An army trials unit wants a lower-limb exoskeleton with powered knees for soldiers who carry stores on foot. We'd build about twenty a year. The unit keeps the frames and repairs them itself with hand tools. Each one carries 10 kg: either 2 litres of dense goods that can be seen without opening anything, or something bulky held with their 25 mm lashing straps. The whole thing should weigh 8.8 kg. It has to help at every stride with the knees bent up to 20 degrees. The ratings are 26 Nm peak at each knee and 44 Nm sideways at the hip of the standing leg, on 36 V. I'd like an hour's walking per charge.

It must fit people with 360 to 440 mm from hip joint to knee, the same from knee to ankle, and hips up to 380 mm wide, in boots with soles up to 115 mm wide. They need to kneel and climb, so allow at least 105 degrees at the knee and 110 forward at the hip, with the knee free to move at 700 degrees a second. They also go through 700 mm doorways. If the power dies they must still be able to walk out, and one push by either hand has to cut the drive. It's for outdoor use in dry weather, up to 30 °C.

This is a premium product, and performance matters more than price, but don't waste money. We're a small milling and turning shop. There's no budget for moulds or dies, and one fitter puts the frames together, so keep special assembly gear to a minimum.

# The design

**What one stride asks**

The worst case is standing on one leg. Above that knee are 10 kg of payload and, by my estimate, 8.8 kg of frame, including the swinging leg: 18.8 x 9.81 = 184 N. With thigh and shank both 400 mm, the lever at the knee is 400 x sin(half the bend). At 20 degrees that is 12.8 Nm, for half of each stride, or 9 Nm root mean square. At 40 degrees it is 25 Nm. I therefore need about 10.8 Nm continuous and the 26 Nm peak. In a deeper bend the wearer takes the rest.

Sideways, payload and back frame (136 N) hang 225 mm from the hip's pivot and the other leg (31 N) hangs 440 mm away: 30.5 + 13.5 = 44 Nm.

**Power at the knees only**

Motors at the hips would add two drives to a tight mass budget, so hips and ankles stay passive. For the knee I compare a screw actuator along the thigh with a motor on the joint's own axis. On a 40 mm crank swinging 120 degrees, the screw's lever falls to 20 mm at the ends, so 26 Nm becomes 1,300 N. It also takes the length that the thigh needs for adjustment. The coaxial drive wins.

**A knee inside a 100 mm drum**

A bought outer-rotor motor has a 60 mm bore in its stator, and one planetary stage can reach into it: sun 14, planets 46, ring 106 teeth, ratio 1 + 106/14 = 8.57. At 95% efficiency the motor gives 1.33 Nm for 10.8 and 3.2 Nm for 26, against its 1.9 rated and 4.6 peak. A 50:1 reducer would allow a smaller motor, but with the same rotor the leg would feel (50/8.57)² = 34 times the inertia when unpowered. There is no brake, for the same reason.

Each sun mesh carries 3.2 / (3 x 0.0035) = 305 N on 0.5 module teeth 8 mm wide, so sun and planets are case-hardened 16MnCr5. The ring is 42CrMo4. Each planet pin carries 26 / 0.015 / 3 = 578 N. The pins are held in the carrier and backed by a plate at their far end.

One crossed roller bearing, 40 x 51 x 5, takes the leg's sideways bending in 5 mm of width. Its outer ring is clamped through a peeled shim, so the depth of its seat needs no tight tolerance. At 0 and 120 degrees a pin meets urethane; 1.5 degrees further a second pin meets solid metal. The stop grooves are symmetrical, so mount and shank arm serve either leg.

**Keeping the load up on one leg**

A free sideways hinge would leave the 44 Nm with the wearer, and a rigid hip would stop them placing a foot aside. I use a hinge with a urethane buffer of about 500 N/mm, 33 mm inboard. Squeezed 1 mm when upright, it gives 16.5 Nm, then 9.5 Nm a degree. It holds 44 Nm at 2.9 degrees, where the spine has sunk about 11 mm.

The crossbar is a 25 x 2.5 tube. At the widest setting of the legs, the bare hole 220 mm from its middle sees 44 Nm on a net section of about 650 mm³: 68 MPa, and roughly three times that at the hole's edge, every stride. That calls for 7075 rather than 6061.

**Fitting the wearer**

Each thigh and shank is a 26 mm tube sliding in a 30 mm one, bolted in 10 mm steps, 50 mm either way. A pinch collar takes out the play. If the full 48 Nm of the widest setting reaches the 26 x 1.5 tube, it sees 48,000 / 669 = 72 MPa, with its holes on the neutral line. 6061 bears about 97 MPa in fatigue, so it is enough. Rows of holes in the crossbar set the struts from 410 to 470 mm apart. Metal cuffs with foam liners pass the knee's torque to the leg.

The ankle pitches 35 degrees each way on a shoulder bolt. Below it, a roll hinge keeps the sole flat when the leg leans. The foot plate is a bent 5052 channel, 127 mm inside, ending under the ball of the foot so the boot can bend.

**Carrying, supply and stop**

The carrier is a clear acrylic box, 158 x 82 x 173 mm inside, or 2.2 litres. Its floor sits in closed mortises. Bulky goods stand on the 5 mm top and are lashed to two eyes in the back plate and to the crossbar. Standing on the middle line, 98 N bends the top to 98 x 158 / 4 / 342 = 11 MPa. Cast acrylic bears only about 5 to 10 MPa for long, so the top must be 8 mm: 98 x 158 / 4 / 875 = 4.4 MPa, for 46 g more. The screws that carry the box tighten on steel sleeves; they press the acrylic only through rubber.

A ten-cell pack gives 36 V and 3 Ah, 108 Wh. It lies flat in a window of the back plate on one side of the spine, with the controller on the other. A latching button on the chest opens the relays of the drive supply while the logic stays on. Each knee has one 6 mm cable with power and data, looped at the hip for movement and for the longest thigh. The foot sensor's cable is coiled on the shank to follow its adjustment.

**Making twenty a year**

At this volume moulds don't pay even if we could buy them. Joints and clamps are milled from 6061 or 7075, shafts turned, plates and box panes laser cut, and cases printed in nylon. Gears need outside hobbing, shaping and hardening. Motor, bearings, seals, buckles, connectors and cells are bought.

**Order of assembly and service**

The actuator is built and bench tested first, then screwed to its mount. Tubes are bonded and cross-bolted into the knee sockets, so a damaged tube there means changing the whole unit. The back frame follows, then the hip blocks and arms, the legs, the electrics and harness, and the box. The battery goes in last. It unplugs between the back pads without a tool, and two screws free its hatch.

**Check against the brief**

- Payload 10 kg, 2 litres, visible, 25 mm straps: met for volume, view and straps, 2.2 litres; missed for bulky goods until the top is 8 mm.
- Mass 8.8 kg: missed. Back frame 3.84 plus two legs of 3.13 is 10.1 kg, estimated. I know no cheap way to save 1.3 kg; will the buyer accept it?
- Help to 20 degrees of bend: met for torque with 400 mm links, 9 Nm root mean square against 10.8. With 450 mm links it is 10.2, too close for an estimated load, so it's to be measured; if it's over, the driver must allow the motor more than 1.33 Nm, with more heat.
- 26 Nm peak: met by motor and ratio; gear life to be tested. With 450 mm links it holds the load to about 36 degrees.
- 44 Nm at the hip: held by the buffer at 2.9 degrees. The widest setting raises it to 48 Nm, at 3.3 degrees, or 5.1 once the preload has crept away. The crossbar's bare hole, the knee bearing and the mount's neck, at an estimated 180 MPa, are to be tested.
- 700 degrees a second: met at 36 V, about 860. With the cells down to 3 V each, 860 x 30 / 36 = 717 leaves only 2%; if a test shows less than 700, the pack must be cut off earlier.
- An hour per charge: to be tested; the pack allows at most 108 W on average.
- Wearer sizes: met for legs and hips, 350 to 450 mm links and 422 mm between the hip joints at the widest setting. In a channel 125 mm inside, a 115 mm sole would have only 0.3 mm to spare between screw heads and sensor lead, less than a bent channel can be relied on to hold. At 127 mm it has 2.3 mm; that fit is to be tested.
- Knee 105, hip 110 degrees: met, 120 and 125.
- 700 mm doorway: met, 612 mm over the knees at the widest setting, which leaves 88 mm for the knees' guards.
- Walking without power: no brake and a low ratio; drag to be tested.
- Stop by either hand: met. Knees that went slack at once would drop the load on the wearer. When drive power drops, the drivers therefore briefly brake each knee whose foot is loaded, through shorted motor windings on the charge in their capacitors, so that it sinks slowly while the wearer takes over the load. They leave a swinging knee free, or the wearer would trip. This is to be tested.
- 30 °C: missed. Walking warms the closed drum by an estimated 18 to 25 K, and the driver cuts torque from 45 °C to none at 48 °C. On such a day lasting help is lost. That limit spares the skin, not the motor, so vented nylon guards must keep skin and clothing off the drum and its mount, and the cut must start at 65 °C: 30 + 25 = 55 leaves 10 K for sun and for the air that the guards hold back. Their shape has to be worked out, because the shank's socket swings past the mount's rim with only 1.5 mm to spare. They add mass and need a test of heat and kneeling.
- Hand-tool repair: met for battery, fuses, foot straps and the box as a whole; not for bonded tubes, glued cuff straps or the inside of the actuator. I therefore supply these as spare units that the soldiers change by screws: tubes with their joints, cuffs with their straps, drives with mount and thigh tube.
- Dry weather: met; the cases have no gaskets, so rain is excluded.
- Cost: not costed.
- Special assembly gear: a press, a bush mandrel and an insert iron; a guide that lowers the rotor against its magnets' pull has to be worked out.

Two more trade-offs remain. Hip flexion is free, so the load's backward moment, 98 x 0.233 + 38 x 0.17 = 29 Nm, stays with the wearer as with a rucksack. The frame doesn't stand by itself and must be hung up or laid down.

Open points, not yet in the model that follows:

- Release waits for the knees' guards and their higher heat limit, the 8 mm top, the rotor's guide, all the tests named above and the buyer's answer on mass.

design.py (build123d, millimetres) builds the pieces and their assembly, and ends with product, the parts list, where each made piece names the folder of its shop programs. Part 1 of 4:

FILE: design.py
"""Powered-knee load-carrying exoskeleton. The wearer faces +y; +x is to the wearer's right."""

import math
from collections import namedtuple

from build123d import *


# ---------------------------------------------------------------- axes
LEG_X = 215
ANKLE_Z, SHANK, THIGH = 98, 400, 400  # the ankle axis is level with the ankle of a wearer in shoes on the foot plates
KNEE_Z = ANKLE_Z + SHANK
HIP_Z = KNEE_Z + THIGH
ABD_OUT, ABD_UP = 10, 30  # the abduction axis, outboard of the strut and above the hip axis
BAR_Y = -170  # crossbar and spine behind the hip axis
BAR_Z = 968
ABD_RANGE, HIP_BACK, HIP_FORWARD, KNEE_BEND, TOES_UP, TOES_DOWN, ROLL_RANGE = 10, 15, 125, 120, 35, 35, 15  # degrees
# The knees assist: they hold the payload on one leg to 20 degrees of bend, and for a moment to 40; beyond that the wearer takes the rest.
PAYLOAD, KNEE_RATED, KNEE_PEAK, STANCE_MOMENT = 10, 10.8, 26, 44  # kg in the box or lashed on its top; Nm at each knee, and sideways at the stance leg's hip

LEAD, SMALL_LEAD = 0.5, 0.3  # lead-in on bores, spigots and shaft ends
FIT = 0.02  # a reamed hole is this much under what is pressed in, or over what slides in
BEARING_FIT, BOND_GAP = 0.01, 0.04  # N7 and H7 seats for the rotor's bearings, and the play of a large bonded seat
TUBE_PLAY = 0.15  # in a bore that takes drawn tube; at the knees retaining compound fills it
CLEAR = {2.5: 2.9, 3: 3.4, 4: 4.5, 5: 5.5, 6: 6.6}
CAP = {2.5: (4.5, 2.5, 2), 3: (5.5, 3, 2.5), 4: (7, 4, 3), 5: (8.5, 5, 4)}  # ISO 4762: head, height, key
BUTTON = {3: (5.7, 1.65, 2), 4: (7.6, 2.2, 2.5), 5: (9.5, 2.75, 3), 6: (10.5, 3.3, 4)}  # ISO 7380
SUNK = {3: (6.72, 1.86, 2)}  # ISO 10642
NUT = {4: (7, 3.2, 5), 5: (8, 4.7, 6.2), 6: (10, 5.2, 7)}  # ISO 10511: flats, hexagon's height, height

# ---------------------------------------------------------------- crossbar, spine and their clamps
BAR_D, BAR_WALL, BAR_L = 25, 2.5, 532
SPINE_W, SPINE_WALL, SPINE_TOP = 25, 1.5, 1342  # square tube
SPINE_FOOT = BAR_Z + BAR_D / 2
CAP_W, CAP_H, CAP_ROOF = 29, 42, 3
CLAMP_W, CLAMP_H, CLAMP_T, CLAMP_GAP, CLAMP_R = 54, 68, 16.5, 1, 2  # CLAMP_T: from the spine's middle to a half's back
CLAMP_DX, CLAMP_DZ = 19.5, 24
CLAMP_Z = (1132, 1221)
CHANNEL_W = SPINE_W + 0.2
WINDOW = (20, 15)
RELIEF = (9, 36)  # pockets between the screws
TEE_DOWN, TEE_UP, TEE_ROWS = 31, 57, (-22, 22, 46)
TEE_PIN, TEE_PIN_L = 5, 32  # keeps the crossbar from turning
TEE_RELIEF = ((28, 11), (13, 9))  # pockets between the screws
IMU = (14, 18, 36)
IMU_UP, IMU_OFF, IMU_HOLES, IMU_SUNK = 8, 7, (-4, 14), 4

# ---------------------------------------------------------------- clear box
BOX_W, BOX_H, BOX_Z = 170, 189, 995
BOX_D = 90
PANE, SIDE_T, TAB, TAB_PLAY, LID_THREAD = 3, 6, 24, 0.2, 10
FRONT_T, FLOOR_T, FLOOR_UP = 5, 6, 5  # the floor's tabs lie in closed mortises of the three walls
TOP_T = 5  # bulky goods stand on the top, and are lashed to the back plate's eyes and the crossbar
FLOOR_TABS, LEDGE, LID_PLAY = (-50, 50), 5, 0.75  # the lid stands on the floor's ledge, with two tabs in its slots
BOX_Y = BAR_Y - CLAMP_T
BOX_TABS, LID_SCREWS, KEEPERS = (-55, 0, 55), (-70, 70), (-76, 0, 76)
BOX_SLEEVE, BOX_RUBBER, BOX_WASHER = (5.3, 8, 8), (8, 15, 3.4), (5.3, 15, 1.2)  # the clamps' screws tighten on steel; only rubber presses the acrylic
HEAD_HOLE = 11  # the box goes on and off over the lower clamp's own screws
KEEPER = (6, 18, 22, 4)  # leg's thickness, leg's length, height, hook's thickness
KEEPER_PLAY = 0.5  # for the scatter of cast sheet

# ---------------------------------------------------------------- back plate, electrics, harness
PLATE_T, PLATE_Y = 2.5, BAR_Y + CLAMP_T  # leads the pull of all the straps to the spine
PLATE_HALF = ((32, 979), (72, 1002), (139, 1002), (139, 1024), (155, 1031), (155, 1047), (141, 1056), (141, 1110), (170, 1153), (170, 1176), (122, 1266), (128, 1316), (76, 1322), (32, 1270))
PLATE_R, LASH_EYE, LASH_EYE_AT = 8, (44, 26), (92, 1232)  # the eyes take straps of up to 25
PLATE_VENT, PLATE_VENT_AT = (72, 20), (-94, 1021)  # under the battery
PLATE_WINDOW, PLATE_WINDOW_R, PLATE_TONGUE = (266, 150), 3, (56, 10)  # opens both cases toward the wearer; the tongue takes two of the plate's screws
HATCH, HATCH_TAB, HATCH_HOLE = (108, 158, 0.8), 60, 3.6  # two screws each give the battery and the fuses
PAD = (80, 12, 140)  # one on each hatch
YOKE_PAD_HALF = ((36, 1216), (36, 1240), (70, 1250), (123, 1274), (128, 1316), (76, 1322), (32, 1270))
LUMBAR_PAD, PAD_HOLE, PAD_ACCESS = (130, 50), 12, 10  # the screws' heads lie deep in holes of the pads; one more lets a key reach a case screw
CASE_W, CASE_WALL, CASE_X = 104, 2, 83
CONTROL_H, CONTROL_Z, BATTERY_H, BATTERY_Z = 204, 1108, 174, 1123
BATTERY_DEEP, CONTROL_DEEP = 22.5, 31  # the pack reaches through the plate's window to its hatch
RIM_PLAY = 1  # at each end of the rim that a case raises through that window
PACK = (94, 146, 21)  # ten 18650 cells, five by two, with their protection board on edge across one end
PACK_FOAM = (30, 110, 3)  # squeezed to 2; narrow, so that it doesn't bow the hatch
PACK_VENT, PACK_VENTS, PACK_VENT_Z = (10, 6), (-31, -12.5, 12.5, 31), 15.5  # gas and water leave the case downward, behind the back plate
RIB_PITCH, RIB_T, RIB_H, PACK_PLAY = 40, 2, 12, 1  # ribs that the pack lies between
JACK_D, JACK_L, JACK_AT, JACK_NUT = 8, 13, (14, 11.5), (13, 4)  # charge socket, in the controller's side under the main switch
CASE_INSET, CASE_BOSS, INSERT_HOLE, INSERT_DEEP = 6, 4, (3.92, 5), 6.5  # M3 heat-set inserts
CONTROL_BOARD, CONTROL_HOLES, CONTROL_POST, BOARD_T = (92, 110), (82, 100), 4, 1.6
CONTROL_UP = 9  # under the board is room for the power plugs and the bends of their cables
BUZZER_AT, SOUND_HOLE = (-14, 46), 3
SWITCH_AT, SWITCH_CUT = (65, 15), (19.2, 12.9)
LEG_CABLE, PACK_CABLE, SIGNAL_CABLE = 6, 5, 3
SLEEVE_T, SLEEVE_L, SLEEVE_SQUEEZE = 0.7, 5, 0.15  # rubber sleeves that grip the cables in the cases' walls
CROSSING_Z, PACK_LEAD_Z, CLIP_X, CLIP_OFF, CLIP_T = 1030, 1088, 148, 9, 1.2  # cables that pass the spine, and their clips
PACK_PLUG, PACK_PLUG_NOSE, PACK_PLUG_Z = (11, 7, 18), (8.5, 4, 5.5), CLAMP_Z[0]  # XT30 pair between the back pads: the pack is unplugged without a tool
CONTROL_PLUGS = {"right knee": (-12, -41), "left knee": (12, -41), "battery": (-6, PACK_LEAD_Z - CONTROL_Z - CONTROL_UP), "switch": (-28, 48), "charge": (-24, JACK_AT[0]),
                 "stop": (15, 50), "imu": (31, 50), "right bus": (-41.5, -40), "left bus": (-41.5, -32)}  # the first three lie flat on the board
SHOULDER_AT, SHOULDER_LEAN, SHOULDER_SCREWS = (100, 1300), 8, 15
ANCHOR = (44, 50, 3)
CHEST_Y, CHEST_Z, BELT_Z = 122, 1312, 1001
SIDE_LEAN, SIDE_RUN, SIDE_SEWN = 30, 125, 28
POD, POD_X, POD_SCREWS, POD_LEAD, POD_ROOF = (46, 25, 34), 48, 18, 13, 4
BUTTON_D, BUTTON_NUT = 16, (20, 3)
WEB_T = 1.5

# ---------------------------------------------------------------- hip
BLOCK_W, BLOCK_H, BLOCK_D, BLOCK_R = 86, 40, 32, 3
BLOCK_UP = BAR_Z - HIP_Z - ABD_UP
BLOCK_SCREWS, BLOCK_BORE, BLOCK_COUNTERBORE, BLOCK_THREAD = 15, BAR_D + TUBE_PLAY, (9.5, 5), 12
BLOCK_SLIT, BLOCK_HOLLOW, HOLLOW_UP = 2, (28, 32, 20), 1.5  # the screws close the slit on the crossbar; the block's ends are hollow, over a floor that bears the buffer
WIDTH_PITCH, WIDTH_STEPS = 10, (-1, 0, 1, 2)  # the struts can be set from 410 to 470 apart
LUG_W, LUG_R, LUG_REAR, LUG_FRONT, LUG_BLEND = 42, 15, -16, 8, 5.5
ABD_D, ABD_SEAT, ABD_SEAT_L, ABD_HEAD, ABD_BORE = 16, 15, 32, (22, 3), 10
ABD_BUSH = (16, 20, 10, 24, 1.5)  # bore, outside, length, flange, flange's thickness
END_FLOAT = 0.1
ARM_REAR = BAR_Y + LUG_FRONT + ABD_BUSH[4] + END_FLOAT
ARM_HEAD, ARM_HALF, ARM_SLEEVE, ARM_BEAM, ARM_BLEND = (40, 10), 16, (26, 44), 18, 10
ARM_BOLT, ARM_BORE = 25, 42  # from the arm's rear face
ARM_CLIP, ARM_WINDOWS, ARM_WINDOW = (3, -81), ((-99, 24.5), (-63, 12.5)), (26, 14)
ROOT_WINDOW, ROOT_WINDOW_AT = 16, (-38.5, 4.5)
# On one leg the block bears on a urethane buffer of 500 N/mm, 9.5 Nm a degree: 16 Nm when upright, and the 44 Nm of payload and frame at 3 degrees.
ABD_BUFFER, ABD_STUD = (20, 16, 25), (6, 10)  # foot, tip and free height; its stud
ABD_BUFFER_IN, ABD_BUFFER_AHEAD, ABD_PRELOAD = 33, 7, 1  # from the abduction axis and the crossbar; squeezed by this much when upright
WING_R, WING_ROOT = 11, 16  # the arm's wing, on which it stands
FORK_W, FORK_GAP, FORK_R, FORK_ROOT = 40, 28, 21, 36
HIP_BEARING = (12, 28, 8, 30.5, 1.5)  # F6001: bore, outside, width, flange, flange's thickness
HIP_SPAN, HIP_SEAT, HIP_SLIP = FORK_W + 2 * HIP_BEARING[4], HIP_BEARING[1] - FIT, HIP_BEARING[1] + FIT
HIP_FLOAT = (32, 0.6)  # the inner bearing locates the thigh; the outer one slides in its seat, with this room under its flange
HIP_HEAD, HIP_THREAD, HIP_WASHER = (17, 2.5), 18, (6.4, 18, 1.6)
STOP_PIN, STOP_PLAY, HIP_STOP_R, HIP_STOP_AT = 6, 1, 23.5, 170
EYE_W, EYE_DROP = 25, 50
EYE_BOSS, EYE_R, EYE_HORN, EYE_NECK, EYE_WAIST, EYE_WINDOW = (17, 27), 15, 27, 27, 29, (28, 13)
EYE_SLOT, EYE_SLOT_DOWN = (23, 9), 32  # fore and aft through the neck

# ---------------------------------------------------------------- struts
OUTER_D, OUTER_WALL = 30, 1.8
INNER_D, INNER_WALL, INNER_L = 26, 1.5, 215
LOCK_D, LOCK_AT, LOCK_PITCH, LOCK_STEPS = 6.1, 155, 10, 5  # five steps each way
CROSS_D, CROSS_AT = 5.1, 14  # cross bolts, from a tube's end
SPIGOT_L, SPIGOT_PLAY, THIGH_PLUG_BORE, ANKLE_PLUG_BORE = 28, 0.2, 17, 21  # the spigots are bonded and cross-bolted
SLIT = (3, 34)
TIES_Z, TIE_ANGLE, TIE_PLAY, LOOP_OFF = (715, 630), 50, 0.2, 26  # the hip's loop is long enough for the longest thigh
ARM_TIE_Z, SOLE_PLUG_Z, SOLE_TIES = 421, 195, (5, 12)  # the sole cable is tied to the shank arm, and its socket to the shank tube
CURL_R, CURL_PITCH, CURL_TURNS, CURL_TOP = 10, 5, 8, 280  # between the two it is coiled, and follows the shank's whole setting
SOLE_PLUG, SOLE_PLUG_NOSE = (6.5, 20), (4, 5)  # M5 sensor connector, each half
THIGH_TOP, SHANK_TOP = 765, 360  # upper ends of the outer tubes
THIGH_CUFF_Z, CALF_CUFF_Z = 668, 310
COLLAR_D, COLLAR_H, COLLAR_BORE, COLLAR_BLEND = 38, 18, 30.05, 4.5
EAR_OUT, EAR_W, EAR_SCREW = 35, 18, 26
COLLAR_SLIT, PINCH_SLIT = 1.5, 4  # the pinch collar's ears close by 2.4 before the tubes grip
SEAT_IN, SEAT_W, SEAT_SCREWS = 22, 24, 6.5  # the cuff's seat on its collar
LINER_T, LINER_H = 5, 80
SHELL_T, THIGH_SHELL_H, CALF_SHELL_H = 3, 54, 40  # metal bands that pass the knee's torque to the leg
CUFF_FLAT, CUFF_WRAP, CUFF_RUN = 15, 75, 12
THIGH_R, CALF_R = 86, 62
BUCKLE_TURN, BUCKLE_CORNER, BUCKLE_LEAD = 70, 15, 2  # the thigh's buckle lies this far round from the other leg

# ---------------------------------------------------------------- knee; z runs outward from the actuator's mounting face
FACE_OUT = 15
MOUNT_T, MOUNT_NECK = 8, 4
MOUNT_ROOT = 5  # fillet between the plate's inner face and the socket's foot, where each stride bends the neck
MOUNT_BORE, MOUNT_PCD, MOUNT_COUNTERBORE, MOUNT_SUNK = 48, 85, 6.2, 3.5
SEAL, SEAL_LIP = (45, 52, 4), 44.2  # G 45 x 52 x 4, and its lip when free: keeps dirt out of the output bearing, and the gears' lithium grease in
MOUNT_SOCKET, SHANK_SOCKET = (38, 53, 57, 85), (34, 51.5, 55, 80)  # width; its foot, floor and mouth from the knee axis
SOCKET_R = 7
SHANK_PLATE, SHANK_HUB, HUB_CUP = (-22, -10), (54, -36), 42
OUT_PCD, OUT_SEAT, OUT_BORE = 28, -15, 18
HUB_MOUTH, HUB_CHAMFER = 46.5, 2.5  # beyond the plate the hub is only a shroud
SHANK_POCKET, SHANK_POCKET_DOWN = (20, 13), 38
KNEE_STOP_R, KNEE_STOP_L, STOP_GROOVE, STOP_BOSS = 33, 18, 5, 12  # the shank's pin runs in a groove of the mount
GUARD_T = 3  # the shank's flange covers that groove against fingers and cloth
GROOVE_PLAY, OVERTRAVEL = 0.4, 1.5  # that groove ends in solid metal, shaped to the pin, these degrees past the range
BUFFER, BUFFER_GRIP, BUFFER_PIN_L = (8, 5), 0.2, 14  # before that a second pin, in the mount, meets urethane in a groove of the shank
BUFFER_FLOOR, BUFFER_STEP = 1.5, 3  # the flange is thicker under this groove, from this far above the axis
MOUNT_POCKET, MOUNT_POCKET_R, MOUNT_POCKET_ARC = (8, 6), 43.5, 18  # between the actuator's screws
ANGLE_RING = (45.1, 58, 1.5)  # on the shank, magnetised across its diameter: gives the knee's own angle at any start
ANGLE_HEAD, ANGLE_HEAD_R, ANGLE_HEAD_AT, ANGLE_PEG, ANGLE_PEG_R = (11, 12, 7.5), 34.5, 112.5, 3, 38  # reads that ring

DRUM_D, DRUM_L, DRUM_WALL = 100, 32, 1.5
PILOT_D, PILOT_L = 55, 1.7
CROSSED = (40, 51, 5)  # crossed roller bearing RAU4005
CROSSED_Z, LIP_D = -2, 48.5
CROSSED_PLAY = 0.02  # H7 seat and g6 journal, which leave its thin rings unstrained; both rings are clamped, and the outer is bonded
SHIM, SHIM_SOLD, CRUSH = (LIP_D, 54.5, 0.3), 0.5, 0.03  # peeled to this much over the measured gap, 0.3 to 0.42, so that the mount clamps the outer ring
FLOOR_Z, RIB_Z, SUMP_Z, RIB_W, RIM_W = 4.5, 6, 2, 7, 1.5
CASE_PCD, LOBE_R = 94.5, 2.9
PILOT_RIB, PILOT_ARC, BACK_HOLLOW, LOBE_THREAD = 1.5, 30, 1, 9
MODULE, SUN_TEETH, PLANET_TEETH, BACKLASH, ROOT_BLEND = 0.5, 14, 46, 0.04, 0.12
SHIFT = 0.3  # of the profile, outward on the sun against undercut, inward on planets and ring
RING_TEETH = SUN_TEETH + 2 * PLANET_TEETH
RATIO = 1 + RING_TEETH / SUN_TEETH
ORBIT = MODULE * (SUN_TEETH + PLANET_TEETH) / 2
PLANETS_AT, POSTS_AT = (90, 210, 330), (30, 150, 270)
NEEDLE = (4, 8, 8)  # HK0408
PLANET_BORE = NEEDLE[1] - BEARING_FIT  # N6 seat for the drawn cup
THRUST = (4, 12, 0.2)  # a hardened washer on each side of a planet
CARRIER_D, CARRIER_Z, PLANET_FLOAT, POST_D, POST_R = 44, 5.5, 0.1, 7.5, 17
PLANET_Z = CARRIER_Z + THRUST[2] + PLANET_FLOAT
POST_Z = PLANET_Z + NEEDLE[2] + PLANET_FLOAT + THRUST[2]
CARRIER_PLATE_T, CARRIER_PLATE_BORE, WASHER_T, PLANET_PIN_L = 2.5, 16, 3, 28
FRONT_BEARING, REAR_BEARING, REAR_BEARING_Z = (5, 11, 5), (7, 14, 5), 19.5  # 685 and 687
WAVE, WAVE_FITTED, WAVE_DRAWN = (11.5, 13.8, 0.15), 0.8, 1  # the rear bearing slides in its seat, against a wave washer that is 1.5 high when free
SUN_FACE, SUN_NECK, SUN_SHOULDER, SUN_END = (6, 14), 6, 1, 37  # the hob runs out over the neck, short of the rear bearing's shoulder
SUN_TIP = MODULE * (SUN_TEETH + 2 + 2 * SHIFT)
RING_D, RING_Z, RING_FLANGE, RING_PCD, RING_PLAY = 57, 14, (69, 3), 63, 0.08
RING_PRESS = 0.09  # half of it is left when the stator is 70 K warmer
RING_LAND = 10  # the press fit ends here; above it the adapter slides and turns until its notch has found the key
KEY_PIN, KEY_AT, KEY_NOTCH = (3, 6), (0, -30.3), (3.05, 3.3)  # keys the stator's adapter to the ring gear
STATOR, STATOR_Z, END_TURNS, SLOTS = (60, 81, 12), 11.5, 2.5, 36  # bore, outside, stack
ADAPTER_WALL, ADAPTER_BOSS, ADAPTER_STEP, ADAPTER_LIP = 1.5, 18, 63, (11.5, 1)
YOKE, YOKE_Z, AIR_GAP, POLES = (84.6, 87), (11.5, 28.7), 0.4, 42
WEB_Z, HUB_BOSS, HUB_NOSE, WEB_HOLES = (27, 29.5), 13, 9, (23, 53)
DRIVE_PIN, DRIVE_PIN_Z = (2.5, 12), 33.5  # backs up the bond of hub and shaft, which bears 13 Nm
MAGNET = (8, 2.5)  # magnetised across its diameter
BACK_Z, COVER_D, COVER_Z, COVER_WALL, COVER_EAR, COVER_EDGE = 34.5, 84, 56, 1.5, 2, 1.2
NOSE_W, NOSE_OUT, NOSE_WALL, PLUG_Z = 34, 53, 2.5, 44.5
PANEL_THREAD, PANEL_FLAT, PANEL_PLAY, PANEL_NUT = (12, 6), 5.25, 0.1, (14, 2.5)  # M12 x 1 socket in a D-hole, which points the plug inboard on either leg
DRIVER_D, DRIVER_Z, DRIVER_PCD, DRIVER_POST = 78, 42, 68, 6
LEAD_SLOT = (29, 6, 45.5)  # for the leads of the phases, the thermistor and the angle head
LEAD_GUARD, LEAD_GUARD_ARCS, LEAD_GUARD_Z = (44.5, 45.5), (36, 50), 12.5  # a wall between the rotor and those leads
HEAT_PAD, HEAT_PAD_T, HEAT_GAP = (38, 8), 2, 1.6  # the board squeezes the pad by a fifth
PHASE_PADS, DRIVER_PLUGS = ((-12, 32), (0, 32), (12, 32)), {"power": (28, -9), "bus": (-33, -5), "thermistor": (-33, 6), "angle": (-26, 15.5)}
PLUG_UP, PLUG_OUT, PLUG_TOP = 10.5, 17, 20

# ---------------------------------------------------------------- ankle and foot
ANKLE_W, ANKLE_COLLAR = 17.8, (-16, -13)  # the eye's cheeks, and the collar on which the tube ends, from the ankle axis
ANKLE_NOTCH, ANKLE_FLATS, ANKLE_PLUG_FLOOR = 20, 12, 5  # the bolt passes through notches in the tube's end
ANKLE_BUSH = (10, 12, 8, 18, 1)
SHOULDER_SCREW = (10, 20, 8, 13, 16, 7)  # ISO 7379: shoulder and its length, thread and its length, head and its height
ANKLE_STOP_R, ANKLE_STOP, ANKLE_R, ANKLE_LONG = 30, (8, 40), 39, 52
BRACKET_T, BRACKET_W = 7, 21.8
BRACKET_BOSS, BRACKET_BOSSES = 6, (16, 14)  # they reach past the tube to the eye, at the bolt and at the stop pin
ROLL_Z, KNUCKLE_H, BRACKET_TAIL = 25, 16, 16  # the foot rolls about a pin through the bracket's lower end, and stays flat when the leg leans
ROLL_PIN, ROLL_PLAY = (6, 40), 0.03  # the bushes are sized in line with a mandrel after pressing, and run on the dowel
ROLL_BUSH = (ROLL_PIN[0] + ROLL_PLAY, 8, 8, 12, 1)
ROLL_EAR, ROLL_EAR_R, ROLL_FLOOR, ROLL_BASE, ROLL_WAIST = 8, 7, 10, 3, 3  # the fork's floor and the start of its ears' taper, from that pin
ROLL_SCREWS, ROLL_THREAD = (32, 15), 8.5
FOOT_W, FOOT_T, FOOT_BEND, TREAD_T = 132, 2.5, 2.5, 3  # 127 inside, for a boot's sole of up to 115 between the screws' heads and the sensor's lead
BRACKET_BACK = -BRACKET_BOSS - BRACKET_T
ROLL_X = LEG_X - SHOULDER_SCREW[1] / 2 + BRACKET_BACK / 2
ROLL_HALF = (ROLL_FLOOR * math.cos(math.radians(ROLL_RANGE)) + BRACKET_BACK / 2) / math.sin(math.radians(ROLL_RANGE))  # the floor's two edges stop the bracket
FOOT_X = ROLL_X - ROLL_FLOOR - ROLL_BASE - FOOT_W / 2
HEEL, TOE, HEEL_R, TOE_R = -80, 105, 28, 6  # the plate ends under the ball of the foot, so that the shoe bends ahead of it
UPRIGHT, RAIL = (-44, 46, 56), (62, 97, 28)  # each side is one flange: from, to, and height over the floor
FLANGE_NOTCH = (40, 39)  # the bracket leans into it: its width, and the height of its floor
SOLE_WINDOWS, SOLE_WINDOW = [(way * 37, y) for way in (1, -1) for y in (-24, 66)], (62, 26)
HEEL_SCREW, INSTEP_SCREW, TOE_SCREW, INSTEP_LEAN = (-32, 46), (35, 46), (85, 19), 25
SOLE_SENSOR, SOLE_TAIL, SOLE_LEAD = (40, 156, 1.8), (10, 5, 16), (25.5, 18)  # tells which foot is loaded, under a rubber skin
SOLE_HOLE = 8  # in the outer flange: its plug passes, and a slit grommet then grips the lead

# ---------------------------------------------------------------- straps, shells and liners
# A band lies along x on y = 0 and curls toward +y (a negative angle: away). Each tail is a length, then (angle, inner radius) and a length in turn.
# A hole is its distance along the band, its offset across, and a diameter or a window's two sides.
Band = namedtuple("Band", "thick wide ahead behind holes corner")


def polar(radius, angle):
    return (radius * math.cos(math.radians(angle)), radius * math.sin(math.radians(angle)))


def developed(tail, thick):
    return sum(math.radians(abs(step[0])) * (step[1] + thick / 2) if isinstance(step, tuple) else step for step in tail)


def both_ways(thick, wide, tail, holes=(), corner=0):
    return Band(thick, wide, tail, tail, holes, corner)


BUCKLE_50, BUCKLE_25 = (36, 58, 10), (30, 31, 8)  # length, width, thickness
BUCKLE_TUCK, BUCKLE_BAR = 2.5, 2  # from a buckle's end to its bar, and the bar's radius
FOLD_BACK, FOLD_TAIL, FOLD_GAP = 30, 8, 0.1
FREE_TAIL, SHORT_TAIL = 45, 25  # what is left to pull on where a strap is set


def fold(thick, tail=FOLD_TAIL):
    """Webbing turned round a buckle's bar: a short tail is stitched down, a long one is held by the buckle's ladder lock."""
    cos, sin = polar(1, FOLD_BACK)
    slope = (BUCKLE_BAR * (1 + cos) - (BUCKLE_BAR + thick) * (1 - cos) - FOLD_GAP) / sin
    return [(-180 - FOLD_BACK, BUCKLE_BAR), slope, (FOLD_BACK, BUCKLE_BAR), tail]


def buckled(thick, wide, half, holes):
    """A loop that one buckle closes and sets."""
    return Band(thick, wide, half + fold(thick), half + fold(thick, FREE_TAIL), holes, 0)


def cuff(radius, shell_height, turn=0):
    """Strap, shell and liner of one cuff, from the outside in. The collar's seat reaches through the strap to the shell."""
    holes = lambda d: [(way * SEAT_SCREWS, 0, d) for way in (1, -1)]
    inner_r, liner_r, bars = radius - CUFF_RUN, radius - SHELL_T - LINER_T, BUCKLE_50[0] - 2 * BUCKLE_TUCK
    start, inside = [CUFF_FLAT, (CUFF_WRAP, radius), CUFF_RUN], 2 * (CUFF_FLAT + sum(polar(CUFF_RUN, CUFF_WRAP)))
    ahead = behind = [*start, (180 - CUFF_WRAP, inner_r), (inside - bars) / 2]
    if turn:
        corner = (inner_r - BUCKLE_CORNER) * math.tan(math.radians(turn / 2))
        ahead = [*start, (180 - CUFF_WRAP, inner_r), inside + corner, (turn, BUCKLE_CORNER), corner - bars - BUCKLE_LEAD]
        behind = [*start, (180 - CUFF_WRAP - turn, inner_r), BUCKLE_LEAD]
    return (Band(WEB_T, 50, ahead + fold(WEB_T), behind + fold(WEB_T, FREE_TAIL), [(0, 0, (SEAT_W + 1, COLLAR_H + 1))], 0),
            both_ways(SHELL_T, shell_height, [CUFF_FLAT, (CUFF_WRAP, radius - SHELL_T), CUFF_RUN - 1], holes(CLEAR[4]), 10),
            both_ways(LINER_T, LINER_H, [CUFF_FLAT, (CUFF_WRAP, liner_r), CUFF_RUN, (CUFF_WRAP, liner_r - CUFF_RUN), 10], holes(9), 8))


THIGH_STRAP, THIGH_SHELL, THIGH_LINER = cuff(THIGH_R, THIGH_SHELL_H, BUCKLE_TURN)
CALF_STRAP, CALF_SHELL, CALF_LINER = cuff(CALF_R, CALF_SHELL_H)
SHOULDER_T, SHOULDER_R, SHOULDER_RISE = 5, 110, 46  # webbing and its padding as one layer
SHOULDER_STRAP = Band(SHOULDER_T, 60, [SHOULDER_RISE, (90, SHOULDER_R), CHEST_Y - PLATE_Y - SHOULDER_T - 2 * SHOULDER_R, (90, SHOULDER_R), SHOULDER_RISE + 45], [24],
                      [(0, way * SHOULDER_SCREWS, CLEAR[4]) for way in (1, -1)], 12)
SIDE_R, SIDE_ROOT, SIDE_END, SIDE_LAP, SIDE_BUCKLE = 30, 20, 12, 18, 110
SIDE_SPAN = CHEST_Y - PLATE_Y - PLATE_T + WEB_T
SIDE_STRAP = Band(WEB_T, 25, [SIDE_ROOT, (90, SIDE_R), SIDE_BUCKLE, *fold(WEB_T, 2 * FREE_TAIL)], [SIDE_END], [(0, 0, CLEAR[4])], 0)
SHOULDER_TAB = Band(WEB_T, 25, [SIDE_RUN + SIDE_LAP, (90, SIDE_R), SIDE_SPAN - 2 * (SIDE_R + WEB_T) - SIDE_BUCKLE - BUCKLE_25[0] + 2 * BUCKLE_TUCK, *fold(WEB_T)], [SIDE_END], [], 0)
CHEST_STRAP = Band(WEB_T, 25, [POD_X - BUCKLE_25[0] / 2 + BUCKLE_TUCK, *fold(WEB_T)], [80], [(way * POD_SCREWS, 0, CLEAR[3]) for way in (1, -1)], 0)
BELT_T, BELT_R, BELT_BACK, BELT_SIDE = 2, 100, 68, 52
BELT_ACCESS = (CASE_X - CASE_W / 2 + CASE_INSET, CONTROL_Z - CONTROL_H / 2 + CASE_INSET - BELT_Z, 8)  # for the key of a case screw
BELT = buckled(BELT_T, 50, [BELT_BACK, (90, BELT_R), BELT_SIDE, (90, BELT_R), BELT_BACK - BUCKLE_50[0] / 2 + BUCKLE_TUCK],
               [(way * CLAMP_DX, BAR_Z + row - BELT_Z, CLEAR[5]) for way in (1, -1) for row in TEE_ROWS[1:]] + [BELT_ACCESS])
HEEL_STRAP_R, HEEL_OVER, STRAP_END = 42, 10, 10
HEEL_TAIL = [FOOT_W / 2 - HEEL_STRAP_R, (90, HEEL_STRAP_R), HEEL_SCREW[0] - HEEL - HEEL_STRAP_R + HEEL_OVER + STRAP_END]
HEEL_STRAP = both_ways(WEB_T, 25, HEEL_TAIL, [(way * (developed(HEEL_TAIL, WEB_T) - STRAP_END), 0, CLEAR[4]) for way in (1, -1)])


def binding(rise, radius):
    """Half of a strap over the shoe, from its screw to the buckle."""
    return Band(WEB_T, 25, [rise, (90, radius), FOOT_W / 2 - radius - BUCKLE_25[0] / 2 + BUCKLE_TUCK, *fold(WEB_T, SHORT_TAIL)], [STRAP_END], [(0, 0, CLEAR[4])], 0)


INSTEP_STRAP, TOE_STRAP = binding(32, 38), binding(15, 34)

# ---------------------------------------------------------------- helpers
BASE = (Align.CENTER, Align.CENTER, Align.MIN)
TOP = (Align.CENTER, Align.CENTER, Align.MAX)


def ring_of(pcd, count, start=0):
    return [polar(pcd / 2, start + k * 360 / count) for k in range(count)]


def grid(across, along):
    return [(i * across / 2, j * along / 2) for i in (1, -1) for j in (1, -1)]


def frame(origin, x_dir, z_dir):
    return Plane(origin=origin, x_dir=x_dir, z_dir=z_dir).location


def axis_at(origin, z_dir):
    return Plane(origin=origin, z_dir=z_dir).location


def turned(points):
    """Half a section in the XZ plane, from (diameter, z) points, to revolve about z."""
    with BuildSketch(Plane.XZ) as section:
        Polygon(*[(d / 2, z) for d, z in points], align=None)
    return Sketch([face if face.normal_at().Y < 0 else -face for face in section.sketch.faces()])


def stop_slot(radius, start, travel, pin=STOP_PIN, play=STOP_PLAY):
    """A curved slot in which a stop pin has exactly this travel, in degrees."""
    short = math.degrees(play / 2 / radius)
    with BuildSketch() as slot:
        with BuildLine(mode=Mode.PRIVATE) as way:
            CenterArc((0, 0), radius, start + short, travel - 2 * short)
        SlotArc(way.edges()[0], pin + play)
    return slot.sketch


def bearing_seat(bearing, mouth, floor, tight=BEARING_FIT):
    """The bore for a bearing's outer ring, from its lead-in to its shoulder."""
    bore = bearing[1] - tight
    return [(bore + 2 * SMALL_LEAD, mouth), (bore, mouth + math.copysign(SMALL_LEAD, floor - mouth)), (bore, floor)]


def near(items, *points):
    """The vertices or edges of a sketch or part that lie nearest to each point."""
    return [min(items, key=lambda item: (Vector(item.center()) - Vector(point)).length) for point in points]


def rims(part, diameter, axis, *heights):
    """The round edges of one diameter at the given heights along an axis."""
    return [edge for edge in part.edges().filter_by(GeomType.CIRCLE)
            if abs(2 * edge.radius - diameter) < 1e-3 and any(abs(edge.arc_center.dot(axis.direction) - height) < 1e-3 for height in heights)]


def inside_corners(sketch):
    """The corners of a sketch at which the material wraps more than half way round."""
    face = sketch.faces()[0]
    return [v for v in sketch.vertices() if sum(face.is_inside(Vector(v) + Vector(*polar(0.05, 2.5 + 5 * k))) for k in range(72)) > 38]


def flank(teeth, radius, thicker):
    """Half the angle that an involute tooth of 20 degrees takes up at a radius."""
    involute = lambda angle: math.tan(angle) - angle
    pitch, pressure = MODULE * teeth / 2, math.radians(20)
    return math.degrees((math.pi * MODULE / 2 + thicker) / (2 * pitch) + involute(pressure) - involute(math.acos(min(1, pitch * math.cos(pressure) / radius))))


def gear(teeth, shift, addendum=1.0, dedendum=1.25, thicker=-BACKLASH, start=0):
    """The outline of a spur gear, with a tooth on the start angle."""
    pitch = MODULE * teeth / 2
    root, tip = pitch + (shift - dedendum) * MODULE, pitch + (shift + addendum) * MODULE
    thicker += 2 * shift * MODULE * math.tan(math.radians(20))
    low = max(root + ROOT_BLEND, pitch * math.cos(math.radians(20)))
    on = lambda radius, way, turn=0: polar(radius, turn + way * (flank(teeth, max(radius, low), thicker) + math.degrees(ROOT_BLEND / 2 / root) * (radius < low)))
    with BuildLine(mode=Mode.PRIVATE) as tooth:
        for way in (-1, 1):
            Line(on(root, way), on(low, way))
            ThreePointArc(on(low, way), on((low + tip) / 2, way), on(tip, way))
        Line(on(tip, -1), on(tip, 1))
        Line(on(root, 1), on(root, -1, 360 / teeth))
    with BuildSketch() as outline:
        make_face([edge.rotate(Axis.Z, start + k * 360 / teeth) for k in range(teeth) for edge in tooth.edges()])
    return outline.sketch


def walk(tail, thick, way):
    """The places of a band's underside, step by step along one tail."""
    place = Location()
    for step in tail:
        if isinstance(step, tuple):
            centre = Pos(0, step[1] + thick if step[0] > 0 else -step[1])
            half, end = (place * centre * Rot(0, 0, way * step[0] * share) * centre.inverse() for share in (0.5, 1))
        else:
            half, end = None, place * Pos(way * step, 0)
        yield place, half, end, developed([step], thick)
        place = end


def on_band(band, distance):
    """The place on a straight of a band, at a developed distance from its origin."""
    way, left = (1 if distance >= 0 else -1), abs(distance)
    for place, _, _, length in walk(band.ahead if way > 0 else band.behind, band.thick, way):
        if left <= length + 1e-6:
            return place * Pos(way * left, 0)
        left -= length


def flat_band(band):
    """The band as it is cut, before it is curled."""
    ahead, behind = developed(band.ahead, band.thick), developed(band.behind, band.thick)
    with BuildSketch() as flat:
        with Locations(((ahead - behind) / 2, 0)):
            Rectangle(ahead + behind, band.wide)
        if band.corner:
            fillet(flat.vertices(), band.corner)
        for distance, across, d in band.holes:
            with Locations((distance, -across)):
                if isinstance(d, tuple):
                    RectangleRounded(*d, 1, mode=Mode.SUBTRACT)
                else:
                    Circle(d / 2, mode=Mode.SUBTRACT)
    return flat.sketch


def make_band(band):
    ends = [on_band(band, developed(band.ahead, band.thick)), on_band(band, -developed(band.behind, band.thick))]
    point = lambda place, y, z=0: (place * Pos(0, y, z)).position
    with BuildPart() as part:
        with BuildSketch():
            with BuildLine():
                for tail, way in ((band.ahead, 1), (band.behind, -1)):
                    for start, half, end, _ in walk(tail, band.thick, way):
                        for y in (0, band.thick):
                            if half:
                                ThreePointArc(point(start, y), point(half, y), point(end, y))
                            else:
                                Line(point(start, y), point(end, y))
                for end in ends:
                    Line(point(end, 0), point(end, band.thick))
            make_face()
        extrude(amount=band.wide / 2, both=True)
        if band.corner:
            fillet(near(part.edges(), *[point(end, band.thick / 2, way * band.wide / 2) for end in ends for way in (1, -1)]), band.corner)
        for distance, across, d in band.holes:
            with BuildSketch(Plane(on_band(band, distance) * Pos(0, band.thick / 2, across) * Rot(90, 0, 0))):
                if isinstance(d, tuple):
                    RectangleRounded(*d, 1)
                else:
                    Circle(d / 2)
            extrude(amount=(band.thick + 1) / 2, both=True, mode=Mode.SUBTRACT)
    return part.part


# ---------------------------------------------------------------- back frame
BAR_HOLES = sorted({side * (LEG_X + ABD_OUT + way * BLOCK_SCREWS + step * WIDTH_PITCH) for side in (1, -1) for way in (1, -1) for step in WIDTH_STEPS})


def make_crossbar():
    with BuildPart() as bar:
        with BuildSketch(Plane.YZ):
            Circle(BAR_D / 2)
            Circle(BAR_D / 2 - BAR_WALL, mode=Mode.SUBTRACT)
        extrude(amount=BAR_L / 2, both=True)
        with BuildSketch():
            with Locations([(x, 0) for x in BAR_HOLES]):
                Circle(CROSS_D / 2)
        extrude(amount=BAR_D, both=True, mode=Mode.SUBTRACT)
        with BuildSketch(Plane.XZ):
            Circle(CROSS_D / 2)
        extrude(amount=BAR_D, both=True, mode=Mode.SUBTRACT)
    return bar.part


def make_spine():
    with BuildPart() as spine:
        with BuildSketch():
            Rectangle(SPINE_W, SPINE_W)
            Rectangle(SPINE_W - 2 * SPINE_WALL, SPINE_W - 2 * SPINE_WALL, mode=Mode.SUBTRACT)
        extrude(amount=SPINE_TOP - SPINE_FOOT)
    return spine.part


def make_spine_cap():
    with BuildPart() as cap:
        with BuildSketch(Plane.XY.offset(CAP_ROOF)):
            RectangleRounded(CAP_W, CAP_W, 2)
        extrude(amount=-CAP_H)
        fillet(cap.edges().group_by(Axis.Z)[-1], 1.5)
        with BuildSketch():
            Rectangle(SPINE_W + 0.3, SPINE_W + 0.3)
        extrude(amount=-CAP_H, mode=Mode.SUBTRACT)
    return cap.part


def clamp_half(hole, sensor):
    """Half a spine clamp: the spine runs along y, the back of the half looks to +z."""
    with BuildPart() as half:
        with BuildSketch(Plane.XY.offset(CLAMP_GAP / 2)):
            RectangleRounded(CLAMP_W, CLAMP_H, CLAMP_R)
            SlotOverall(*WINDOW, mode=Mode.SUBTRACT)
            with Locations(grid(2 * CLAMP_DX, 2 * CLAMP_DZ)):
                Circle(hole / 2, mode=Mode.SUBTRACT)
        extrude(amount=CLAMP_T - CLAMP_GAP / 2)
        with BuildSketch():
            Rectangle(CHANNEL_W, CLAMP_H)
        extrude(amount=SPINE_W / 2, mode=Mode.SUBTRACT)
        with BuildSketch():
            with Locations([(way * CLAMP_DX, 0) for way in ((1,) if sensor else (1, -1))]):
                SlotOverall(RELIEF[1], RELIEF[0], rotation=90)
        extrude(amount=SPINE_W / 2, mode=Mode.SUBTRACT)
        if sensor:  # M3 for the inertial unit
            with Locations([axis_at((-CLAMP_W / 2, y, IMU_OFF), (1, 0, 0)) for y in IMU_HOLES]):
                Cylinder(1.5, (CLAMP_W - CHANNEL_W) / 2, align=BASE, mode=Mode.SUBTRACT)
    return half.part


def make_clamp_cap():
    return clamp_half(CLEAR[5], False)


def make_clamp_saddle():
    return clamp_half(5, True)


def tee_half(hole, pin):
    """Half the T-clamp: the crossbar runs along x, the spine up along y."""
    with BuildPart() as half:
        with BuildSketch(Plane.XY.offset(CLAMP_GAP / 2)):
            with Locations((0, (TEE_UP - TEE_DOWN) / 2)):
                RectangleRounded(CLAMP_W, TEE_UP + TEE_DOWN, CLAMP_R)
            with Locations([(way * CLAMP_DX, row) for way in (1, -1) for row in TEE_ROWS]):
                Circle(hole / 2, mode=Mode.SUBTRACT)
            Circle(pin / 2, mode=Mode.SUBTRACT)
        extrude(amount=CLAMP_T - CLAMP_GAP / 2)
        with BuildSketch(Plane.YZ):
            Circle(BAR_D / 2)
        extrude(amount=CLAMP_W, both=True, mode=Mode.SUBTRACT)
        with BuildSketch():
            with Locations((0, TEE_PIN + TEE_UP)):
                RectangleRounded(CHANNEL_W, 2 * TEE_UP, 5.5)
            with Locations((0, TEE_ROWS[0])):
                SlotOverall(*TEE_RELIEF[0])
            with Locations([(way * CLAMP_DX, (TEE_ROWS[1] + TEE_ROWS[2]) / 2) for way in (1, -1)]):
                SlotOverall(*TEE_RELIEF[1], rotation=90)
        extrude(amount=SPINE_W / 2, mode=Mode.SUBTRACT)
    return half.part


def make_tee_cap():
    return tee_half(CLEAR[5], CROSS_D)


def make_tee_saddle():
    return tee_half(5, TEE_PIN - FIT)


# ---------------------------------------------------------------- clear box
BOX_IN, SIDE_D = BOX_W - 2 * SIDE_T, BOX_D - PANE
BOX_SCREWS = [(way * CLAMP_DX, z) for z in (CLAMP_Z[0] + CLAMP_DZ, BAR_Z + TEE_ROWS[2]) for way in (1, -1)]
LOWER_CLAMP_SCREWS = [(way * CLAMP_DX, CLAMP_Z[0] - CLAMP_DZ) for way in (1, -1)]
MORTISE, MORTISE_Y = (TAB + TAB_PLAY, FLOOR_T + TAB_PLAY), FLOOR_UP + (FLOOR_T + TAB_PLAY - BOX_H) / 2
END_D, END_MIDDLE = SIDE_D - FRONT_T, (SIDE_D + FRONT_T) / 2  # of the top and the floor, between the front and the lid
LID_FOOT = BOX_Z + FLOOR_UP + FLOOR_T
LID_H = BOX_Z + BOX_H - LID_FOOT
LID_Z = LID_FOOT + LID_H / 2


def make_box_front():
    with BuildPart() as pane:
        with BuildSketch():
            Rectangle(BOX_IN, BOX_H)
            with Locations([(0, y) for y in BOX_TABS]):
                Rectangle(BOX_W, TAB)
            with Locations([(x, MORTISE_Y) for x in FLOOR_TABS]):
                Rectangle(*MORTISE, mode=Mode.SUBTRACT)
            with Locations([(x, z - BOX_Z - BOX_H / 2) for x, z in BOX_SCREWS]):
                Circle((BOX_SLEEVE[1] + TAB_PLAY) / 2, mode=Mode.SUBTRACT)
            with Locations([(x, z - BOX_Z - BOX_H / 2) for x, z in LOWER_CLAMP_SCREWS]):
                Circle(HEAD_HOLE / 2, mode=Mode.SUBTRACT)
        extrude(amount=FRONT_T)
    return pane.part


def box_side(tapped):
    """x runs from the front edge to the lid, y upward."""
    with BuildPart() as pane:
        with BuildSketch():
            Rectangle(SIDE_D, BOX_H, align=(Align.MIN, Align.CENTER))
            with Locations([(0, y) for y in BOX_TABS]):
                Rectangle(2 * FRONT_T, TAB + TAB_PLAY, mode=Mode.SUBTRACT)
            with Locations((END_MIDDLE, BOX_H / 2)):
                Rectangle(TAB + TAB_PLAY, 2 * TOP_T, mode=Mode.SUBTRACT)
            with Locations([(END_MIDDLE + way * END_D / 4, MORTISE_Y) for way in (1, -1)]):
                Rectangle(*MORTISE, mode=Mode.SUBTRACT)
        extrude(amount=SIDE_T)
        if tapped:
            with Locations([axis_at((SIDE_D, LID_Z + y - BOX_Z - BOX_H / 2, SIDE_T / 2), (1, 0, 0)) for y in LID_SCREWS]):
                Cylinder(1.5, LID_THREAD, align=TOP, mode=Mode.SUBTRACT)
    return pane.part


def make_box_left_side():
    return box_side(True)


def make_box_right_side():
    return box_side(False)


def make_box_end():
    """The box's top."""
    with BuildPart() as pane:
        with BuildSketch():
            Rectangle(BOX_IN, END_D)
            Rectangle(BOX_W, TAB)
        extrude(amount=TOP_T)
    return pane.part


def make_box_floor():
    """Carries the payload; the front is toward +y."""
    with BuildPart() as pane:
        with BuildSketch():
            with Locations((0, END_D / 2)):
                Rectangle(BOX_IN, END_D + PANE + LEDGE, align=(Align.CENTER, Align.MAX))
            with Locations([(0, way * END_D / 4) for way in (1, -1)]):
                Rectangle(BOX_W, TAB)
            with Locations([(x, END_D / 2) for x in FLOOR_TABS]):
                Rectangle(TAB, 2 * FRONT_T)
            with Locations([(x, -(END_D + PANE) / 2) for x in FLOOR_TABS]):
                Rectangle(TAB + 2 * LID_PLAY, PANE + 2 * LID_PLAY, mode=Mode.SUBTRACT)
        extrude(amount=FLOOR_T)
    return pane.part

def make_box_lid():
    """Slides down behind the keepers, and stands in the floor's slots when its screws are out."""
    with BuildPart() as pane:
        with BuildSketch():
            RectangleRounded(BOX_W, LID_H, 1.5)
            with Locations([(x, -LID_H / 2) for x in FLOOR_TABS]):
                RectangleRounded(TAB, 2 * FLOOR_T, 2)
            with Locations([(-(BOX_W - SIDE_T) / 2, y) for y in LID_SCREWS]):
                Circle(CLEAR[3] / 2, mode=Mode.SUBTRACT)
        extrude(amount=PANE)
    return pane.part


def make_lid_keeper():
    """Cemented on z = 0 to the right side; the lid slips under its hook."""
    thick, leg, high, hook = KEEPER
    with BuildPart() as keeper:
        with BuildSketch(Plane.XZ):
            Polygon((-leg, 0), (KEEPER_PLAY, 0), (KEEPER_PLAY, -SIDE_T), (hook, -SIDE_T), (hook, thick), (-leg, thick), align=None)
        extrude(amount=high / 2, both=True)
    return keeper.part


# ---------------------------------------------------------------- back plate and electrics
def shoulder_frame(side):
    up = (side * math.sin(math.radians(SHOULDER_LEAN)), 0, math.cos(math.radians(SHOULDER_LEAN)))
    return frame((side * SHOULDER_AT[0], PLATE_Y - SHOULDER_T, SHOULDER_AT[1]), up, Vector(up).cross(Vector(0, 1, 0)))


def side_frame(side):
    down = Vector(side * math.sin(math.radians(SIDE_LEAN)), 0, -math.cos(math.radians(SIDE_LEAN)))
    at = (shoulder_frame(side) * Pos(-SIDE_SEWN, 0, 0)).position + down * SIDE_RUN
    return frame((at.X, PLATE_Y + PLATE_T, at.Z), down, down.cross(Vector(0, 1, 0)))


ANCHOR_HOLES = [(p.X, p.Z) for side in (1, -1) for way in (1, -1) for p in [(shoulder_frame(side) * Pos(0, 0, way * SHOULDER_SCREWS)).position]]
SIDE_HOLES = [(p.X, p.Z) for side in (1, -1) for p in [side_frame(side).position]]
PLATE_SCREWS = [(x, CLAMP_Z[1] + z) for x, z in grid(2 * CLAMP_DX, 2 * CLAMP_DZ)]
BELT_SCREWS = [(way * CLAMP_DX, BAR_Z + row) for way in (1, -1) for row in TEE_ROWS[1:]]
case_screws = lambda high, inset=CASE_INSET: grid(CASE_W - 2 * inset, high - 2 * inset)
CASE_HOLES = [(side * CASE_X + x, middle + z) for side, middle, high in ((1, CONTROL_Z, CONTROL_H), (-1, BATTERY_Z, BATTERY_H)) for x, z in case_screws(high)]
CLIP_HOLES = [(side * CLIP_X, CROSSING_Z + CLIP_OFF) for side in (1, -1)]
HATCH_SCREWS = [way * (BATTERY_H / 2 - CASE_INSET) for way in (1, -1)]
HATCH_HOLES = [(side * CASE_X, BATTERY_Z + z) for side in (1, -1) for z in HATCH_SCREWS]


def make_back_plate():
    """Lies in the product's x and z; its z = 0 is the face toward the wearer."""
    with BuildPart() as plate:
        with BuildSketch() as outline:
            Polygon(*PLATE_HALF, *[(-x, z) for x, z in PLATE_HALF[::-1]], align=None)
            fillet(outline.vertices(), PLATE_R)
            with Locations([(way * LASH_EYE_AT[0], LASH_EYE_AT[1]) for way in (1, -1)]):
                RectangleRounded(*LASH_EYE, PLATE_R, mode=Mode.SUBTRACT)
            with Locations(PLATE_VENT_AT):
                RectangleRounded(*PLATE_VENT, PLATE_R, mode=Mode.SUBTRACT)
            with BuildSketch(mode=Mode.SUBTRACT) as window:
                with Locations((0, BATTERY_Z)):
                    Rectangle(*PLATE_WINDOW)
                with Locations((0, CROSSING_Z - LEG_CABLE)):  # lets the left leg's cable pass the spine
                    Rectangle(CLAMP_W, PLATE_WINDOW[1], align=(Align.CENTER, Align.MIN))
                with Locations((0, BATTERY_Z + PLATE_WINDOW[1] / 2)):
                    Rectangle(*PLATE_TONGUE, align=(Align.CENTER, Align.MAX), mode=Mode.SUBTRACT)
                fillet(window.vertices(), PLATE_WINDOW_R)
            with Locations(HATCH_HOLES):
                Circle(HATCH_HOLE / 2, mode=Mode.SUBTRACT)
            with Locations(PLATE_SCREWS + BELT_SCREWS):
                Circle(CLEAR[5] / 2, mode=Mode.SUBTRACT)
            with Locations(ANCHOR_HOLES + SIDE_HOLES + CLIP_HOLES):
                Circle(CLEAR[4] / 2, mode=Mode.SUBTRACT)
        extrude(amount=PLATE_T)
        with Locations([axis_at((x, z, 0), (0, 0, -1)) for x, z in CASE_HOLES]):
            CounterSinkHole(CLEAR[3] / 2, SUNK[3][0] / 2, counter_sink_angle=90)
    return plate.part


def make_hatch():
    """Closes one case from the wearer's side, and walls the cells off."""
    with BuildPart() as hatch:
        with BuildSketch() as outline:
            RectangleRounded(*HATCH[:2], 6)
            RectangleRounded(HATCH_TAB, BATTERY_H, 4)
            fillet(inside_corners(outline.sketch_local), 3)
            with Locations([(0, y) for y in HATCH_SCREWS]):
                Circle(CLEAR[3] / 2, mode=Mode.SUBTRACT)
        extrude(amount=HATCH[2])
    return hatch.part


def make_back_pad():
    with BuildPart() as pad:
        with BuildSketch():
            RectangleRounded(PAD[0], PAD[2], 25)
        extrude(amount=PAD[1])
    return pad.part


def make_yoke_pad():
    """Lies in the product's x and z, like the back plate."""
    with BuildPart() as pad:
        with BuildSketch() as outline:
            Polygon(*YOKE_PAD_HALF, *[(-x, z) for x, z in YOKE_PAD_HALF[::-1]], align=None)
            fillet(outline.vertices(), 8)
            with Locations(PLATE_SCREWS + ANCHOR_HOLES):
                Circle(PAD_HOLE / 2, mode=Mode.SUBTRACT)
        extrude(amount=PAD[1])
    return pad.part


def make_lumbar_pad():
    with BuildPart() as pad:
        with BuildSketch():
            RectangleRounded(*LUMBAR_PAD, 12)
            with Locations([(x, z - BELT_Z) for x, z in BELT_SCREWS]):
                Circle(PAD_HOLE / 2, mode=Mode.SUBTRACT)
            with Locations((-BELT_ACCESS[0], BELT_ACCESS[1])):
                Circle(PAD_ACCESS / 2, mode=Mode.SUBTRACT)
        extrude(amount=PAD[1])
    return pad.part


def make_strap_anchor():
    with BuildPart() as anchor:
        with BuildSketch():
            RectangleRounded(ANCHOR[0], ANCHOR[1], 10)
            with Locations([(0, way * SHOULDER_SCREWS) for way in (1, -1)]):
                Circle(CLEAR[4] / 2, mode=Mode.SUBTRACT)
        extrude(amount=ANCHOR[2])
    return anchor.part


def notch_at(x, y, cable, rim=0):
    """Where a cable and its sleeve pass under a case's rim; z runs along the cable."""
    way = Vector(math.copysign(1, x), 0, 0) if abs(x) == CASE_W / 2 else Vector(0, 1, 0)
    return frame(Vector(x, y, cable / 2 + SLEEVE_T - rim) - way * CASE_WALL / 2, (0, 0, 1), way)


def case_shell(side, middle, high, deep, notches):
    """Open on z = 0, toward the back plate; its inboard wall rises to the hatch. Notches: (x, y, cable) on its outline."""
    hatch_screws = [(0, BATTERY_Z + y - middle) for y in HATCH_SCREWS]
    with BuildPart() as case:
        with BuildSketch():
            RectangleRounded(CASE_W, high, 6)
        extrude(amount=deep)
        fillet(case.edges().group_by(Axis.Z)[-1], 3)
        with BuildSketch():
            RectangleRounded(CASE_W - 2 * CASE_WALL, high - 2 * CASE_WALL, 4)
            with Locations(case_screws(high, CASE_INSET - CASE_BOSS / 2)):
                RectangleRounded(3 * CASE_BOSS, 3 * CASE_BOSS, CASE_BOSS, mode=Mode.SUBTRACT)
            with Locations([(x, y + math.copysign(CASE_BOSS / 4, y)) for x, y in hatch_screws]):
                RectangleRounded(2 * CASE_BOSS, 2.5 * CASE_BOSS, CASE_WALL, mode=Mode.SUBTRACT)
        extrude(amount=deep - CASE_WALL, mode=Mode.SUBTRACT)
        with Locations((-side * (CASE_W - CASE_WALL) / 2, BATTERY_Z - middle)):
            Box(CASE_WALL, PLATE_WINDOW[1] - 2 * RIM_PLAY, PLATE_T, align=TOP)
        with Locations(case_screws(high) + hatch_screws):
            Cylinder(INSERT_HOLE[0] / 2, INSERT_DEEP, align=BASE, mode=Mode.SUBTRACT)
        for notch in notches:
            wide = notch[2] + 2 * (SLEEVE_T - SLEEVE_SQUEEZE)
            with BuildSketch(Plane(notch_at(*notch))):
                with Locations((-wide / 2, 0)):
                    SlotOverall(2 * wide, wide)
            extrude(amount=CASE_WALL / 2, both=True, mode=Mode.SUBTRACT)
    return case.part


PACK_TAIL_Z = 2 * PACK_PLUG_Z - PACK_LEAD_Z
BATTERY_NOTCH = (CASE_W / 2, PACK_TAIL_Z - BATTERY_Z, PACK_CABLE, PLATE_T)


def make_battery_case():
    with BuildPart() as case:
        add(case_shell(-1, BATTERY_Z, BATTERY_H, BATTERY_DEEP, [BATTERY_NOTCH]))
        with BuildSketch(Plane.XY.offset(BATTERY_DEEP - CASE_WALL)):
            with GridLocations(1, RIB_PITCH, 1, 2):
                Rectangle(CASE_W - 2 * CASE_WALL, RIB_T)
            with GridLocations(RIB_PITCH, 1, 2, 1):
                Rectangle(RIB_T, BATTERY_H - 2 * CASE_WALL)
            Rectangle(PACK[0] + PACK_PLAY, PACK[1] + PACK_PLAY, mode=Mode.SUBTRACT)
        extrude(amount=-RIB_H)
        with BuildSketch(Plane.XZ.offset(BATTERY_H / 2)):
            with Locations([(x, PACK_VENT_Z) for x in PACK_VENTS]):
                SlotOverall(*PACK_VENT)
        extrude(amount=-CASE_WALL, mode=Mode.SUBTRACT)
    return case.part


CONTROL_BOARD_Z = CONTROL_DEEP - CASE_WALL - CONTROL_POST
CONTROL_NOTCHES = [*[(way * CASE_W / 2, CROSSING_Z - CONTROL_Z, LEG_CABLE) for way in (1, -1)], (-CASE_W / 2, PACK_LEAD_Z - CONTROL_Z, PACK_CABLE, PLATE_T),
                   *[(-CONTROL_PLUGS[name][0], CONTROL_H / 2, SIGNAL_CABLE) for name in ("imu", "stop")]]
on_side = lambda y, z: frame((CASE_W / 2, y + CONTROL_UP, z), (0, 1, 0), (1, 0, 0))


def make_controller_case():
    with BuildPart() as case:
        add(case_shell(1, CONTROL_Z, CONTROL_H, CONTROL_DEEP, CONTROL_NOTCHES))
        with Locations([(x, y + CONTROL_UP, CONTROL_BOARD_Z) for x, y in grid(*CONTROL_HOLES)]):
            Cylinder(3.75, CONTROL_POST, align=BASE)
            Cylinder(INSERT_HOLE[0] / 2, INSERT_HOLE[1], align=BASE, mode=Mode.SUBTRACT)
        with Locations(on_side(*SWITCH_AT)):
            Box(*SWITCH_CUT, CASE_WALL, align=TOP, mode=Mode.SUBTRACT)
        with Locations(on_side(*JACK_AT)):
            Cylinder((JACK_D + 0.4) / 2, CASE_WALL, align=TOP, mode=Mode.SUBTRACT)
        with Locations((-BUZZER_AT[0], BUZZER_AT[1] + CONTROL_UP, CONTROL_DEEP)):
            Cylinder(SOUND_HOLE / 2, CASE_WALL, align=TOP, mode=Mode.SUBTRACT)
    return case.part


def make_controller_board():
    with BuildPart() as board:
        with BuildSketch():
            RectangleRounded(*CONTROL_BOARD, 3)
            with Locations(grid(*CONTROL_HOLES)):
                Circle(1.6, mode=Mode.SUBTRACT)
        extrude(amount=BOARD_T)
    return board.part


POD_HOLE = axis_at((0, (POD[1] - CASE_WALL) / 2, POD_LEAD), (0, 1, 0))


def make_stop_pod():
    with BuildPart() as pod:
        with BuildSketch():
            RectangleRounded(POD[0], POD[1], 5)
        extrude(amount=POD[2])
        fillet(pod.edges().group_by(Axis.Z)[-1], 2)
        with BuildSketch():
            RectangleRounded(2 * POD_SCREWS - 9, POD[1] - 2 * CASE_WALL, 3)
        extrude(amount=POD[2] - POD_ROOF, mode=Mode.SUBTRACT)
        Cylinder((BUTTON_D + 0.3) / 2, POD[2], align=BASE, mode=Mode.SUBTRACT)
        with Locations([(way * POD_SCREWS, 0) for way in (1, -1)]):
            Cylinder(INSERT_HOLE[0] / 2, INSERT_HOLE[1], align=BASE, mode=Mode.SUBTRACT)
        with Locations(POD_HOLE):
            Cylinder(SIGNAL_CABLE / 2 + SLEEVE_T - SLEEVE_SQUEEZE, 2 * CASE_WALL, mode=Mode.SUBTRACT)
    return pod.part
